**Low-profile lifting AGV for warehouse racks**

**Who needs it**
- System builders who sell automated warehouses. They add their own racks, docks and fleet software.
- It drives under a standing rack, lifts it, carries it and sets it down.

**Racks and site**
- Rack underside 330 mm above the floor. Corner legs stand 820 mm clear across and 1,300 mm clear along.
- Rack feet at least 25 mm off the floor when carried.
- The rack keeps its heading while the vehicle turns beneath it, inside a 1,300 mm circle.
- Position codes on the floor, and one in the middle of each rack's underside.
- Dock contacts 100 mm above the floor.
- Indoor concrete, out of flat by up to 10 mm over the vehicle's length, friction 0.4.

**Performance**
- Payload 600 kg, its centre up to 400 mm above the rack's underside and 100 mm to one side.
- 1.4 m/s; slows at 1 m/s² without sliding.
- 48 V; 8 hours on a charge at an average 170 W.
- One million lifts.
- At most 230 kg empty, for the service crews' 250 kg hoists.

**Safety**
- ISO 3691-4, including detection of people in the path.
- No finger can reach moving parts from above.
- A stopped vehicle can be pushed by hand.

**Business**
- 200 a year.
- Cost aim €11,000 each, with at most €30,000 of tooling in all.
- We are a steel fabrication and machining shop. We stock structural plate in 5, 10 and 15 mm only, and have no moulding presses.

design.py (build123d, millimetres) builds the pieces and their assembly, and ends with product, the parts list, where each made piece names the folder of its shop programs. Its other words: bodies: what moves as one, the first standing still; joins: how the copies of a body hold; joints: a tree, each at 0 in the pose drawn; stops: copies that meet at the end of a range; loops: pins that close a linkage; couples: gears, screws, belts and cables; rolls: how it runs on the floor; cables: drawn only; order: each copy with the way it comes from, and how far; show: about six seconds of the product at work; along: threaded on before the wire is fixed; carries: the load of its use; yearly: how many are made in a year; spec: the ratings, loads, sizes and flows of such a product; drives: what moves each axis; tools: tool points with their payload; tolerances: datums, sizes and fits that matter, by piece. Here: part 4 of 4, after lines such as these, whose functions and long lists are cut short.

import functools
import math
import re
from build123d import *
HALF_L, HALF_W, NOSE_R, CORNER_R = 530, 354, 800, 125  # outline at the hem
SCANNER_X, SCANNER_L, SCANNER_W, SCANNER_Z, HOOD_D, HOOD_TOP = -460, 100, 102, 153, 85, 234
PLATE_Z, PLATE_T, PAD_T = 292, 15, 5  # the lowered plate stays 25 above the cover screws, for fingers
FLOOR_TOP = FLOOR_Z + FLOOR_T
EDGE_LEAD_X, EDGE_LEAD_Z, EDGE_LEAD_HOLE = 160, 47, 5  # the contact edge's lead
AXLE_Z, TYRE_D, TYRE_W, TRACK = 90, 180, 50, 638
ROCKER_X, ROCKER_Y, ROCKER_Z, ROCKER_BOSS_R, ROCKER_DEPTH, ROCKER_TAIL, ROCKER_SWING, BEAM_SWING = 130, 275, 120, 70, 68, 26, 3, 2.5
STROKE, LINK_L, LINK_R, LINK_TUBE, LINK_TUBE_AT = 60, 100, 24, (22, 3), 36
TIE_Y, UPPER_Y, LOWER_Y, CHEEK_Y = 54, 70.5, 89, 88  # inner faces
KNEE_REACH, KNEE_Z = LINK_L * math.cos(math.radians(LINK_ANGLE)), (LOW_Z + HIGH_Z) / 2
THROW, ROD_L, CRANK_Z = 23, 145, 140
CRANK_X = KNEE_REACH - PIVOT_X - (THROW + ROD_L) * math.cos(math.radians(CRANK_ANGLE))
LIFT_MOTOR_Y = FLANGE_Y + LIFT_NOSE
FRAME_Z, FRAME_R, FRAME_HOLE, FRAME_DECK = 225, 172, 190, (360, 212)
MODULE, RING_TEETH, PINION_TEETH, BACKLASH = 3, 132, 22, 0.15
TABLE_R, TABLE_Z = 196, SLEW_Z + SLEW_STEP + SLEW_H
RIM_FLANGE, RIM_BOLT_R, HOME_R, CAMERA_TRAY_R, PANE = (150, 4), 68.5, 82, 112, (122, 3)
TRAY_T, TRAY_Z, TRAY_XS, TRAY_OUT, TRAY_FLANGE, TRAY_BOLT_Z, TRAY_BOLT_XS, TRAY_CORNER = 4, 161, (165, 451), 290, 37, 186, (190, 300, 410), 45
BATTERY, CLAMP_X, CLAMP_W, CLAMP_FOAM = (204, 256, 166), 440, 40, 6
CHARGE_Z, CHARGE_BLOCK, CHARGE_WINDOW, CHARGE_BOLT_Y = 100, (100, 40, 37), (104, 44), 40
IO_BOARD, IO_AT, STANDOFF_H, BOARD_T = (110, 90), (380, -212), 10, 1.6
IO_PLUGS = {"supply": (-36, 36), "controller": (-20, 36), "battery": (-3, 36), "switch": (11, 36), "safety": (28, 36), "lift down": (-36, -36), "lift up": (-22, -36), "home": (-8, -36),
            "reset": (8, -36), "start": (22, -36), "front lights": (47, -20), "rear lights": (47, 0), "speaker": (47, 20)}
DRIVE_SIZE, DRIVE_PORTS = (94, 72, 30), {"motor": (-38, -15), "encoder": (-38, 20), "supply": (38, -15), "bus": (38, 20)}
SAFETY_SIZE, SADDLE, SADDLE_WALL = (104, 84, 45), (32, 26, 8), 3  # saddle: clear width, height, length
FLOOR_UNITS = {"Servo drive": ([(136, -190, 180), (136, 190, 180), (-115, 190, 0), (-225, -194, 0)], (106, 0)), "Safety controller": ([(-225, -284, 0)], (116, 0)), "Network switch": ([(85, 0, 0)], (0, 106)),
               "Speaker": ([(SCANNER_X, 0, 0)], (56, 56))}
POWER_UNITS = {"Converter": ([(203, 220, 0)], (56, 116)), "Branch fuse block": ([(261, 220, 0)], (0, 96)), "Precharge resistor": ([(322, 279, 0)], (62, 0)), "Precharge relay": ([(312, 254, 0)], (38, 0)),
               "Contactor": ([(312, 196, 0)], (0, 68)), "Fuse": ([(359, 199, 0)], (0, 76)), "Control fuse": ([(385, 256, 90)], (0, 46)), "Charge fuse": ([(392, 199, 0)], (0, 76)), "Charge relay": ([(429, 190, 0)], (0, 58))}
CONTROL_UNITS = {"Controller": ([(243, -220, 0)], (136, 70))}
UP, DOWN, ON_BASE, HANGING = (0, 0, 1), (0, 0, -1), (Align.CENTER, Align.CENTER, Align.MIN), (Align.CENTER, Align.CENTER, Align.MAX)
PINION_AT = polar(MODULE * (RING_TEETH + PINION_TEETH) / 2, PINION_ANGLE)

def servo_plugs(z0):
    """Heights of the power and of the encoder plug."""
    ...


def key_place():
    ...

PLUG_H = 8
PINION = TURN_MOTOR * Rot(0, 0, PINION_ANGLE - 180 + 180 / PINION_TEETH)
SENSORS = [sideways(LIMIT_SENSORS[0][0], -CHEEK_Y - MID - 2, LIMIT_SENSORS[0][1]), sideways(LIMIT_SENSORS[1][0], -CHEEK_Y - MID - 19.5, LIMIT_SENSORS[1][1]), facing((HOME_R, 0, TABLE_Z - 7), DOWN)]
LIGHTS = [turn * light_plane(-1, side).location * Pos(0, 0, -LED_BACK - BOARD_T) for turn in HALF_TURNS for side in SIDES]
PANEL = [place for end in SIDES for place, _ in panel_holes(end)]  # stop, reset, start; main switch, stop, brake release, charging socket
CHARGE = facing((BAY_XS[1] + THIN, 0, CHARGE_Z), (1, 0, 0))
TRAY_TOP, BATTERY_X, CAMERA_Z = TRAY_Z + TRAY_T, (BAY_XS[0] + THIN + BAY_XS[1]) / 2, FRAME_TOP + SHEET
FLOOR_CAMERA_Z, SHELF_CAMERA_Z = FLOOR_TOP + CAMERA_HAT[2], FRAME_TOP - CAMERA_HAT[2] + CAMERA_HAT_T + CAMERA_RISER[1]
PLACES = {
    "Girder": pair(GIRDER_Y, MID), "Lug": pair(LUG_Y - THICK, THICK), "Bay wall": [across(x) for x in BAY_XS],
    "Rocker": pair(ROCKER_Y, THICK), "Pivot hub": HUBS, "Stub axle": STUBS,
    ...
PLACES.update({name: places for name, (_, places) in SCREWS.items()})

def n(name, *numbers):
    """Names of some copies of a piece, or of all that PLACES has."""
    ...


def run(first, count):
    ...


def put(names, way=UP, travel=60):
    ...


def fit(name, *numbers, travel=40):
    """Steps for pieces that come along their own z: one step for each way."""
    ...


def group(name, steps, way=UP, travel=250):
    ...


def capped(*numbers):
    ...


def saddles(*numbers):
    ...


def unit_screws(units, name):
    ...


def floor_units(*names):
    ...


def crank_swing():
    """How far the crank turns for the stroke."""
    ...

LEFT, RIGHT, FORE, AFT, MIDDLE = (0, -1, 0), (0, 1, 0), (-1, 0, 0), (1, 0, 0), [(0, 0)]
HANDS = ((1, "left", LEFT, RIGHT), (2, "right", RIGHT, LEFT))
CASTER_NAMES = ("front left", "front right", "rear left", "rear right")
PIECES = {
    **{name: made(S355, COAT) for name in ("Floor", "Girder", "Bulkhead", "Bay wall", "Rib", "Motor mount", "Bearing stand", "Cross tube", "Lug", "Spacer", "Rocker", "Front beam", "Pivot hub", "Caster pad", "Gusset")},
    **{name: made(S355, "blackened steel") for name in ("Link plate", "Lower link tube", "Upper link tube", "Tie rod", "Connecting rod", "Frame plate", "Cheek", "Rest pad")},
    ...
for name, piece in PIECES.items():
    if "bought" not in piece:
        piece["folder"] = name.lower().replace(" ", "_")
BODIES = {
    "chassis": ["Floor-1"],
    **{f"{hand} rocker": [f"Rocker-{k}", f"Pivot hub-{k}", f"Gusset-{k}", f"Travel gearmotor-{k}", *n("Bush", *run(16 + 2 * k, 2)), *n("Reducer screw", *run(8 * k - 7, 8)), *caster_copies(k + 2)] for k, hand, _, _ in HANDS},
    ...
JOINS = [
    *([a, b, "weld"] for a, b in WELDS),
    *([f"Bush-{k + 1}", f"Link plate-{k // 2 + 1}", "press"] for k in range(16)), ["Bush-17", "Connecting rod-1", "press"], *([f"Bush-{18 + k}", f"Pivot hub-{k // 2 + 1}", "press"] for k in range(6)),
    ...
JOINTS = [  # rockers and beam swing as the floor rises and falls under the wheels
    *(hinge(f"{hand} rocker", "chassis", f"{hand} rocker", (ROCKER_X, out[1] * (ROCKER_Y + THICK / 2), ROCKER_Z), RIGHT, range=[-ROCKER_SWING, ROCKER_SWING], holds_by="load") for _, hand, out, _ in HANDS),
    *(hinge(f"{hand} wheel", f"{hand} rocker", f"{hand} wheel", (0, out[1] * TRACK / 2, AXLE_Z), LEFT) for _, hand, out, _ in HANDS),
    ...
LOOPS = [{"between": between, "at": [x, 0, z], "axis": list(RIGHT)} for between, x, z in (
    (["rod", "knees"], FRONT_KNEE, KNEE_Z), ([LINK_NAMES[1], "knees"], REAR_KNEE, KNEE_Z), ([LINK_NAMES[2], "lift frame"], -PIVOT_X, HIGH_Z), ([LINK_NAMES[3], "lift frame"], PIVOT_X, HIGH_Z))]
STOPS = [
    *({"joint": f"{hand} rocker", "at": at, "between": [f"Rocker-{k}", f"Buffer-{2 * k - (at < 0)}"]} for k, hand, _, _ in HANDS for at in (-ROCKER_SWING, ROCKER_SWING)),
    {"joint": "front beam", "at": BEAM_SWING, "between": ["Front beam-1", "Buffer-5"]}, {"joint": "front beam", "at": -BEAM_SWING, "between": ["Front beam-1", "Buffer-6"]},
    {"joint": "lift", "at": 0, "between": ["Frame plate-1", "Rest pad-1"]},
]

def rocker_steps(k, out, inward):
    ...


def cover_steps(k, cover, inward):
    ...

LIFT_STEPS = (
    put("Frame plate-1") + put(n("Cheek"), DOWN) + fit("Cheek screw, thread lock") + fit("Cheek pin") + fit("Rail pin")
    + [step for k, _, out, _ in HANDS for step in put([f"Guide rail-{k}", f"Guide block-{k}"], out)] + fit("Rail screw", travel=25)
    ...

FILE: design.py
# The chassis is welded, its shaft holes and the crank's two bores are cut in line and the seats milled, and it is coated; the links likewise.
# With the lift on its pads the crank is free of load. Take off the bearing housing: the gearmotor then draws off the coupling after its four screws,
# and the pin pulls out after its keeper, which frees the rod.
# For service the rear cover comes off under the plate, the way it went on. The harness goes in before the covers
ORDER = (
    put("Floor-1") + put("Cross tube-1") + put(n("Lug")) + [step for k, hand, _, inward in HANDS for step in group(f"{hand} girder", put(f"Girder-{k}") + put(n("Spacer", k, k + 2), inward), travel=200)]
    + put("Rib-1", travel=200) + put("Bulkhead-1", travel=200) + put(["Motor mount-1", "Bearing stand-1"], travel=200) + put(n("Bay wall"), travel=200)
    + fit("Dowel", 3, 4, 5, 6) + [step for k, _, _, inward in HANDS for step in put(f"Block shim-{k}", inward)]
    + fit("Buffer") + fit("Grommet", travel=20) + saddles(3) + floor_units("Network switch")
    + put("Camera bracket-1", travel=220) + fit("Hat screw, thread lock", *run(1, 4), travel=220) + put("Floor camera-1", travel=150) + fit("Hat screw, thread lock", *run(9, 4), travel=150)
    + group("crank", put("Bell housing-1") + put(["Main bearing outer ring-1", "Main bearing inner ring-1"], LEFT) + put("Crank-1", LEFT) + put("Coupling plate-1", RIGHT, 80), RIGHT, 250)
    + group("lift drive", put(["Lift gearmotor-1", "Lift output flange-1"]) + group("dog", put("Drive dog-1") + put("Dog dowel-1", RIGHT), LEFT, 40) + fit("Dog screw, thread lock", travel=60), RIGHT, 200)
    + fit("Lift motor screw, thread lock", travel=300) + fit("Rest pad") + fit("Rest screw, thread lock")
    + group("lift", LIFT_STEPS) + put(n("Lower shaft"), RIGHT, 520) + fit("End cover", 1, 2, 3, 4, travel=250) + fit("End screw, thread lock", 1, 2, 3, 4, travel=250) + fit("Block screw")
    + put("Crank pin-1", LEFT, 200) + fit("Keeper washer", travel=200) + fit("Keeper screw, thread lock", travel=200)
    + group("crank bearing", put("Bearing housing-1") + put(["Crank bearing outer ring-1", "Crank bearing inner ring-1"], RIGHT), LEFT, 200) + fit("Housing screw, thread lock", travel=200)
    + fit("Stub axle") + fit("Stub screw, thread lock") + fit("Servo drive", 1, 2, 4, travel=220) + [{"put": ["Servo drive-3"], "path": [[0, 0, 20], [0, 220, 0]]}]
    + fit("Floor unit screw", *unit_screws(FLOOR_UNITS, "Servo drive"), travel=220) + saddles(1, 2, *run(4, 8)) + floor_units("Safety controller") + fit("Proximity sensor", 1, 2) + [{"put": n("Sensor nut", 1, 2), "path": [[0, -60, 0], [0, 0, 150]]}]
    + group("front beam", put("Front beam-1") + put("Pivot hub-3", FORE) + put(n("Caster pad", 1, 2), DOWN) + fit("Bush", 22, 23), FORE, 200)
    + [step for k, hand, out, inward in HANDS for step in group(f"{hand} rocker", rocker_steps(k, out, inward), out, 280)] + capped(13, 14, 15)
    + [step for k in run(1, 4) for step in put([f"Caster plate-{k}", f"Caster fork-{k}", f"Caster wheels-{k}"], DOWN, 120)] + fit("Caster screw, thread lock", travel=120)
    + put("Key-1", Plane(PINION * key_place()).z_dir, 10) + group("slewing bearing", put(["Slewing inner ring-1", "Slewing gear ring-1"]) + put(n("Dowel", 1, 2), DOWN), travel=60)
    + fit("Slewing screw") + put("Pinion-1") + capped(16)
    + put("Skirt-1", travel=100) + fit("Skirt screw, thread lock", travel=20)
    + group("camera tray", group("shelf camera", put("Camera bracket-2") + put("Camera riser-1", travel=80) + put("Shelf camera-1", travel=80) + fit("Camera screw"), DOWN) + put("Camera tray-1") + fit("Hat screw, thread lock", *run(5, 4), travel=80)
            + fit("Proximity sensor", 3, travel=60) + fit("Sensor nut", 3), travel=130) + fit("Camera tray screw, thread lock")
    + group("turntable ring", put("Turntable ring-1") + fit("Home screw, thread lock") + put("Camera window-1") + put("Rim-1") + fit("Rim screw"), travel=60) + fit("Ring screw")
    + put("Bumper channel-1", travel=250) + put("Bumper channel-2", FORE, 440) + fit("Channel screw") + put("Contact edge-1", AFT, 440) + put("Contact edge-2", FORE, 440)  # they bend, and are pressed in along their length
    + floor_units("Speaker") + group("scanner", put("Scanner bracket-1") + put("Laser scanner-1") + fit("Scanner screw, thread lock")) + fit("Bracket screw, thread lock")
    + group("control tray", put("Control tray-1") + put(n("Standoff"), DOWN), travel=80) + put("Power tray-1") + fit("Tray screw, thread lock")
    + [step for name in (*POWER_UNITS, *CONTROL_UNITS) for step in fit(name)] + fit("Tray unit screw") + put("IO board-1") + fit("Board screw")
    + put("Charging contacts-1", AFT) + fit("Contact screw") + put("Battery-1", travel=200)
    + group("battery clamp", put("Battery clamp-1") + put("Short post-1") + fit("Short post screw") + put("Clamp foam-1", DOWN), travel=60) + fit("Clamp screw")
    + fit("Long post") + fit("Post screw")
    + [step for k, hand, out, inward in HANDS for step in group(f"{hand} wheel cover", put(f"Wheel cover-{k}") + put(n("Wheel cover bracket", 2 * k - 1, 2 * k), inward)
                                                           + fit("Wheel cover screw", 2 * k - 1, 2 * k, travel=15), out, 60)] + fit("Foot screw", travel=200)
    + group("front cover", cover_steps(1, "Front cover-1", AFT) + put("Reset button-1", Plane(PANEL[1]).z_dir) + put("Start button-1", Plane(PANEL[2]).z_dir) + fit("Panel nut", 1) + fit("Button nut") + put(n("Side trim")))
    + [{"group": "rear cover", "steps": cover_steps(2, "Rear cover-1", FORE) + [step for k, name in ((3, "Main switch"), (5, "Brake release switch"), (6, "Charging socket")) for step in put(f"{name}-1", Plane(PANEL[k]).z_dir)]
        + fit("Panel nut", 2, 3, 4, 5) + put("Rear trim-1")}, {"put": ["@rear cover"], "path": [[0, 0, 10], [HALF_L + 20, 0, 0]]}]
    + fit("Cover washer") + fit("Cover screw") + group("plate", put("Lift plate-1") + put("Plate pad-1"), travel=60) + fit("Plate screw")
)

# ================================================================ harness
# 48 V, 80 A: battery (30 Ah) - fuse - contactor - four branch fuses of 25 A - four servo drives (20 A, 60 A peak), 2 x 2.5 mm2 each. Braking charges the battery.
# 58 V, 40 A: charging contacts - charge relay - fuse of 50 A - the battery's charge socket. Only the dock's pilot feeds the relay's coil, so the contacts are dead
#   away from the dock. The hand charger's socket joins behind the relay.
# 48 V, 5 A: fuse - control fuse - main switch - converter, and - precharge relay - resistor - the drives' bus (4 mF). That relay closes for 2 s before the contactor
#   and at no other time, so an open contactor leaves the bus dead; a short would put 34 W into the resistor.
# 24 V, 6 A (4.4 A drawn): converter - IO board (2 A), which feeds controller, safety controller (and by it scanner and both coils) and network switch (and by it both
#   cameras); converter - the drives' logic and brakes (2.4 A), so that they keep their counts through every stop.
# Each motor has a power cable (three phases, and two cores from the drive's brake output) and an encoder cable to its own drive.
# The bus cable runs from the controller through the four drives to the safety controller: CAN, 24 V, the stop request, two torque-off channels and the brake release.
#   CAN also goes to the IO board and the BMS.
# The safety controller counts both wheel encoders, and switches the scanner's field by their speed: 1.4 m long at 1.4 m/s, 0.3 m at 0.3 m/s, and a narrow one that
#   passes between a rack's legs at 0.3 m/s or less. It keeps the field for 2 s after a stop begins, so that a sliding wheel can't shorten it.
#   The scanner looks out 212 above the floor: it sees legs, but not a body that lies flat, so the routes are for trained staff only.
# Backward only the contact edge guards, so the robot turns on the spot, and backs only onto the dock; the safety controller stops it above 0.08 m/s.
#   The edge switches within 3, the signal takes 50 ms (4) and the ramp 2.1: it stands after 9.1, inside the edge's chamber of 10.
# Something in the field: the drives ramp down at 1 m/s2 (36 N m a wheel) with the contactor closed, and start again by themselves 2 s after it is clear.
# The travel drives hold both wheels to one speed, not one torque, so that a wheel which an offset load has lightened brakes less.
# A stop button or contact edge: all four drives ramp down, the wheels at 1.5 m/s2; at standstill, or after 1.2 s, torque goes off, the contactor opens and the brakes
#   close (IEC 60204-1, category 1). Only this stop needs the reset button, which works with a person in the field.
# If power fails the brakes alone stop it, at 2.2 m/s2; on a floor with friction 0.4 the loaded wheels slide, and it still slows at about 1.5 m/s2.
# The key switch at the rear opens the stop circuit and feeds both wheel brakes with 24 V, from the battery or the hand charger, so that the robot can be pushed.
# The IO board reads three proximity sensors, two buttons and the safety controller's state, and switches the buttons' lamps, the four LED boards and the speaker.
#   Its sockets of one series and pin count have one pin-out, so a lead fits nowhere where it would do harm.
# Near the lift, cables run in saddles outside the girders, and cross them through grommets or over the battery bay's front wall. Leads to the covers have
# plugs and 300 of spare length; that, mating plugs and cable ties are left out, and cores that run together are drawn as one cable
def plug(*at):
    return [at]


def behind(place, depth, x=0, lead=24):
    """A plug at the back of something that leans, and the first corner of its lead."""
    at, corner = (place * Pos(x, 0, -depth)).position, (place * Pos(x, 0, -depth - lead)).position
    return [tuple(at), tuple(round(v) for v in corner)]


def loose(body, at, way, rest, *between):
    """A plug that moves, and the point of its loop from which the lead is drawn as standing still"""
    return [[body, at, way], *between, rest]


def cable(d, colour, start, moves, end):
    """moves: where it runs to, leg by leg (bare letters: as far as its end); corners are bent to 3.5 diameters where there is room."""
    (head, line), (tail, last) = (([p for p in e if isinstance(p, list)], [Vector(p) for p in e if isinstance(p, tuple)]) for e in (start, end))
    for move in moves.split():
        to = dict(re.findall(r"([xyz])(-?\d*)", move))
        line.append(Vector([float(to[axis] or goal) if axis in to else now for axis, now, goal in zip("xyz", line[-1], last[-1])]))
    line += last[-2::-1]
    legs = [b - a for a, b in zip(line, line[1:])]
    way = [(line[0], legs[0])]
    for k, (a, b) in enumerate(zip(legs, legs[1:])):
        half = math.radians(a.get_angle(b)) / 2
        cut = min(3.5 * d * math.tan(half), a.length / (2 if k else 1), b.length / (2 if k < len(legs) - 2 else 1))
        u, v, corner = a.normalized(), b.normalized(), line[k + 1]
        way += [(corner - u * cut, u), (corner + (v - u).normalized() * cut * math.tan(half / 2), u + v), (corner + v * cut, v)]
    way.append((line[-1], legs[-1]))
    fixed = [["chassis", p, u] for k, (p, u) in enumerate(way) if not k or (p - way[k - 1][0]).length > 0.01]
    through = [*head, *fixed, *([body, p, -Vector(u)] for body, p, u in tail[::-1])]
    return {"d": d, "finish": f"{colour} rubber", "through": [[body, [round(c, 2) for c in p], [round(c, 3) for c in Vector(u).normalized()]] for body, p, u in through]}


def unit(name, k=0):
    """Gives the plugs on a unit's top: x and y from its middle, and its height."""
    return lambda x, y, h: plug(*(PLACES[name][k] * Pos(x, y, h + PLUG_H)).position)


def drive(k, port, shift=0):
    x, y = DRIVE_PORTS[port]
    return unit("Servo drive", k)(x, y + shift, DRIVE_SIZE[2])


def safety(row, y):
    return unit("Safety controller")(42 * row, y, SAFETY_SIZE[2])


def io(name):
    return plug(IO_AT[0] + IO_PLUGS[name][0], IO_AT[1] + IO_PLUGS[name][1], TRAY_Z + STANDOFF_H + BOARD_T)


def led(k, side):
    """The lead turns along the board's back, clear of the caster."""
    place = Pos(0, 0, 2 * side) * LIGHTS[k]
    return behind(place, 0, lead=11) + behind(place, 0, -math.copysign(70, place.position.Y * Plane(place).x_dir.Y), 11)[1:]


def pack(y, shift=0):
    return plug(BATTERY_X - 62 + shift, y, FLOOR_TOP + BATTERY[2] + 14)


def dock(side, z=0):
    return plug(CHARGE.position.X + 20, side * CHARGE_BLOCK[0] / 2, CHARGE_Z + z)


def edge(end):
    return [(end * EDGE_LEAD_X, 9 - HALF_W, EDGE_LEAD_Z), (end * EDGE_LEAD_X, 34 - HALF_W, EDGE_LEAD_Z)]


def travel(k, port, rest_z):
    _, hand, (_, side, _), _ = HANDS[k]
    return loose(f"{hand} rocker", (54, side * (ROCKER_Y + servo_plugs(-30)[port]), AXLE_Z), AFT, (140, drive(k, ("motor", "encoder")[port], -5 * port)[0][1], rest_z))


def turn(port):
    at = (PINION_AT[0] - 44, PINION_AT[1], FRAME_Z + servo_plugs(-46)[port])
    return loose("lift frame", at, FORE, (at[0] - 90, drive(3, ("motor", "encoder")[port])[0][1], at[2] + STROKE / 2 - 10))


def lift(port):
    return plug(CRANK_X + 54, LIFT_MOTOR_Y - servo_plugs(-118)[port], CRANK_Z)


def limit(k):
    return plug(*(SENSORS[k] * Pos(0, 0, 54)).position)


FUSE, CONTROL_FUSE, CHARGE_FUSE, CHARGE_RELAY, CONTACTOR, BLOCK = (unit(name) for name in ("Fuse", "Control fuse", "Charge fuse", "Charge relay", "Contactor", "Branch fuse block"))
CONVERTER, RESISTOR, PRECHARGE, CONTROLLER, SWITCH = (unit(name) for name in ("Converter", "Precharge resistor", "Precharge relay", "Controller", "Network switch"))
# What leaves the lift frame's middle is strapped to a tie rod on its way down.
SHELF_CAMERA = loose("lift frame", (31, 0, SHELF_CAMERA_Z + 13), AFT, (85, 34, 75), ["knees", (135, TIE_Y - 3, KNEE_Z), DOWN])
HOME_SENSOR = loose("lift frame", (HOME_R, 0, TABLE_Z - 61), DOWN, (105, -65, 75), ["knees", (135, 3.5 - TIE_Y, KNEE_Z), DOWN])
CABLES = [
    cable(8, "red", pack(70, 9), "z235 xy z", FUSE(0, -22, 24)),  # battery plus
    cable(8, "red", FUSE(2, 25, 24), "z250 xy z", CONTACTOR(12, -3, 50)),
    cable(8, "red", CONTACTOR(-13, -2, 50), "z250 xy z", BLOCK(0, 32, 30)),
    cable(8, "black", pack(70, -9), "z235 xy z", BLOCK(-9, -32, 30)),  # battery minus
    cable(3, "red", FUSE(-4, 18, 24), "z210 y x z", CONTROL_FUSE(0, 12, 18)),  # control supply
    cable(3, "red", CONTROL_FUSE(0, -12, 18), "z200 x465 y z125 x z", behind(PANEL[3], 38, -4)),
    cable(3, "red", behind(PANEL[3], 38, 4), "z125 x465 z195 y z230 x z", CONVERTER(8, 42, 36)),
    cable(3, "black", BLOCK(0, -32, 30), "z240 xy z", CONVERTER(-10, 42, 36)),
    cable(2.5, "red", CONVERTER(16, 42, 36), "z220 xy z", PRECHARGE(-7, 6, 26)),  # precharge
    cable(2.5, "red", PRECHARGE(7, 6, 26), "z210 xy z", RESISTOR(20, 0, 14)),
    cable(2.5, "red", RESISTOR(-20, 0, 14), "z235 xy z", CONTACTOR(-13, 4, 50)),
    cable(6, "red", dock(1), "y85 z205 y135 x465 y z245 x z", CHARGE_RELAY(0, -16, 36)),  # charge plus
    cable(6, "red", CHARGE_RELAY(0, 16, 36), "z230 xy z", CHARGE_FUSE(-2, 22, 24)),
    cable(6, "red", CHARGE_FUSE(0, -22, 24), "z230 xy z", pack(20, 9)),
    cable(6, "black", dock(-1), "y-70 z230 x y z", pack(20, -9)),  # charge minus
    cable(3, "grey", dock(1, 12), "y75 z220 y140 x460 y x z", CHARGE_RELAY(0, 0, 36)),  # pilot and minus, to the coil
    cable(4, "red", behind(PANEL[6], 38, -4), "y155 x470 z210 y x z", CHARGE_FUSE(4, 26, 24)),  # hand charging
    cable(4, "black", behind(PANEL[6], 38, 4, 36), "y150 x455 z175 x265 z225 y x z", pack(28, 0)),
    cable(7, "orange", BLOCK(9, 0, 30), "z225 x200 y170 x245 y-175 x145 z136 xy z", drive(0, "supply", 6)),  # left travel drive
    cable(7, "orange", BLOCK(-9, 16, 30), "z235 xy z", drive(1, "supply", -10)),  # right travel drive
    cable(7, "orange", BLOCK(-9, -16, 30), "z235 y150 z170 x y220 z90 y z", drive(2, "supply")),  # lift drive
    cable(7, "orange", BLOCK(9, -16, 30), "z253 x190 z210 x245 y-155 x160 z160 x z105 y z", drive(3, "supply")),  # turn drive
    cable(7, "orange", travel(0, 0, 100), "x z", drive(0, "motor")),  # left motor and brake
    cable(5, "green", travel(0, 1, 120), "x z", drive(0, "encoder", -5)),  # its encoder
    cable(7, "orange", travel(1, 0, 112), "x z", drive(1, "motor")),  # right motor and brake
    cable(5, "green", travel(1, 1, 100), "x z", drive(1, "encoder", -5)),  # its encoder
    cable(7, "orange", lift(0), "x y z", drive(2, "motor")),  # lift motor and brake
    cable(5, "green", lift(1), "x z95 y z", drive(2, "encoder")),  # its encoder
    cable(7, "orange", turn(0), "x z", drive(3, "motor")),  # turn motor and brake
    cable(5, "green", turn(1), "x z", drive(3, "encoder")),  # its encoder
    cable(5, "grey", CONVERTER(10, -42, 36), "z245 x255 y145 z209 y-145 x y z", io("supply")),  # 24 V
    cable(4, "grey", CONVERTER(-10, -42, 36), "z235 x155 z136 xy z", drive(1, "supply", 14)),  # to the drives' logic and brakes
    cable(5, "grey", io("controller"), "z235 xy z", CONTROLLER(45, 40, 46)),
    cable(4, "grey", io("switch"), "z195 y-150 x170 y-176 x135 z120 x80 z55 y-50 x110 z80 y x z", SWITCH(0, 0, 26)),
    cable(5, "grey", io("safety"), "z220 y-210 x155 z150 y-165 x y z", safety(1, 6)),
    cable(4, "purple", io("battery"), "z225 y x z", pack(-70)),  # CAN
    cable(5, "purple", CONTROLLER(15, 40, 46), "z255 x225 z225 x260 y165 z185 x140 z155 x-115 y z85 x z", drive(2, "bus", -5)),  # bus cable
    cable(5, "purple", drive(2, "bus", 5), "z90 x-110 z150 y x z", drive(1, "bus", 5)),
    cable(5, "purple", drive(1, "bus", -5), "z115 x66y181 z67 x80y150 y-160 z112 xy z", drive(0, "bus", 5)),
    cable(5, "purple", drive(0, "bus", -5), "z155 y-165 x-220 z90 y-200 x y z", drive(3, "bus", 5)),
    cable(5, "purple", drive(3, "bus", -5), "z x-230 z115 y x z", safety(-1, 30)),

    cable(4, "green", drive(0, "encoder", 5), "z150 y-160 x z125 y z", safety(1, 18)),  # wheel speeds
    cable(4, "green", drive(1, "encoder", 5), "z95 x140y150 x75 z60 y-150 z150 x-225 z115 y x z", safety(1, 30)),
    cable(5, "blue", SHELF_CAMERA, "z", SWITCH(0, 34, 26)),  # shelf camera
    cable(5, "blue", plug(31, 0, FLOOR_CAMERA_Z + 24), "xy z", SWITCH(0, 17, 26)),  # floor camera
    cable(5, "blue", plug(SCANNER_X, 4, SCANNER_Z - 14), "z120 x-400 z170 y-150 x120 y-197 z105 x83 z55 y-70 z85 x120 y x z", SWITCH(0, -17, 26)),  # scanner data
    cable(5, "blue", CONTROLLER(-45, 40, 46), "z235 x160 z160 y-145 z90 x z55 y-65 z85 y z", SWITCH(0, -34, 26)),  # controller
    cable(6, "yellow", plug(SCANNER_X, -4, SCANNER_Z - 14), "z120 x-405 z160 y-150 x-305 y x z", safety(-1, 18)),  # scanner's supply, outputs and field selection
    cable(4, "yellow", behind(PANEL[0], 38), "z175 y-165 x y z", safety(-1, 6)),  # stop buttons
    cable(4, "yellow", behind(PANEL[4], 38, -4, 13), "z190 y-200 z130 y-160 x200 z155 x-220 y-215 x y z", safety(1, -4)),
    cable(3, "yellow", behind(PANEL[5], 38, 4), "x415 y x", behind(PANEL[4], 38, 4)),  # the brake release's contacts in the stop circuit
    cable(4, "grey", behind(PANEL[5], 38, -4), "x410 y-155 x165 z112 xy z", drive(0, "supply", 14)),  # brake release
    cable(3, "yellow", behind(PANEL[1], 32, 4), "z165 y-165 x-285 y x z", safety(-1, -6)),  # reset
    cable(3.5, "yellow", edge(-1), "z100 xy z", safety(1, -14)),  # contact edges
    cable(3.5, "yellow", edge(1), "x101 y-245 x70y-222 y-150 z155 x-300 y x z", safety(-1, -30)),
    cable(4, "yellow", safety(-1, -18), "z165 x-240 y-165 x150 z190 x260 z y145 x z240 y z", CONTACTOR(0, -18, 42)),  # contactor's and precharge relay's coils
    cable(2.5, "yellow", CONTACTOR(0, 18, 42), "z225 xy z", PRECHARGE(0, -6, 26)),
    cable(4, "black", limit(0), "y-190 z160 y-165 x160 z186 x310 z210 y x z", io("lift down")),  # sensors
    cable(4, "black", limit(1), "y-215 x155 z220 x y z", io("lift up")),
    cable(4, "black", HOME_SENSOR, "z50 x80 y z x175 z220 x z", io("home")),
    cable(3.5, "grey", behind(PANEL[1], 32, -3), "z170 y-165 x90 y-190 x165 y-165 x320 z200 x y z", io("reset")),  # buttons
    cable(3.5, "grey", behind(PANEL[2], 32), "y-125 z175 y-150 x z200 y z", io("start")),
    cable(3.5, "grey", led(0, 1), "y-160 x-450 z175 x405 z200 x y z", io("front lights")),  # lights
    cable(3.5, "grey", led(0, -1), "z35 y-100 x-500 y115 x y z", led(1, 1)),
    cable(3.5, "grey", led(3, -1), "y-150 z190 x y z", io("rear lights")),
    cable(3.5, "grey", led(3, 1), "y-165 z125 x500 y145 z x y", led(2, -1)),
    cable(3.5, "grey", plug(SCANNER_X + 12, 0, FLOOR_TOP + 30), "z115 x-400 y-25 z165 y-150 x150 z140 x455 y z190 x z", io("speaker")),  # speaker
]

product = {
    "name": "Low-profile lifting warehouse AGV",
    "yearly": 200,
    "pieces": PIECES,
    "bodies": BODIES,
    "joins": JOINS,
    "joints": JOINTS,
    "loops": LOOPS,
    "stops": STOPS,
    "couples": [{"follows": "pinion", "drive": "turntable", "ratio": -RING_TEETH / PINION_TEETH, "between": ["Pinion-1", "Slewing gear ring-1"]}],
    "drives": [
        *({"joint": f"{hand} wheel", "by": [f"Travel gearmotor-{k}", f"Travel output flange-{k}"], "rated": 44, "peak": 120, "speed": 900, "brake": True} for k, hand, _, _ in HANDS),
        {"joint": "lift crank", "by": ["Lift gearmotor-1", "Lift output flange-1"], "rated": 400, "peak": 650, "speed": 90, "brake": True},
        {"joint": "turntable", "by": ["Turn gearmotor-1", "Turn output shaft-1"], "rated": 145, "peak": 320, "speed": 45, "brake": True},  # 6:1 at the ring, less the mesh's loss
    ],
    "tools": [{"on": "Lift plate-1", "at": [0, 0, PLATE_Z + PLATE_T + PAD_T], "payload_kg": 600}],
    "rolls": {"along": list(FORE), "wheels": [*([f"{hand} wheel", f"Tyre-{k}"] for k, hand, _, _ in HANDS), *([f"{name} caster wheel", f"Caster wheels-{k}"] for k, name in enumerate(CASTER_NAMES, 1))]},
    "carries": [{"on": ["Plate pad-1"], "newtons": 5900}],
    "cables": CABLES,
    "tolerances": {"together": [["Frame plate", "Cheek"]]},  # their pin holes are reamed through both, once the screws are tight
    "order": ORDER,
    "show": [{"light": True, "seconds": 0.5}, {"move": {"roll": 500}, "seconds": 1.3}, {"move": {"lift crank": crank_swing()}, "seconds": 1.3}, {"move": {"turntable": 180}, "seconds": 1.6},
             {"move": {"roll": 900}, "seconds": 1}, {"move": {"lift crank": 0}, "seconds": 1.2}],
    "spec": {"grams": 180000, "size": [1085, 740, 312], "volts": 48, "watts": 170, "run_hours": 8},
}
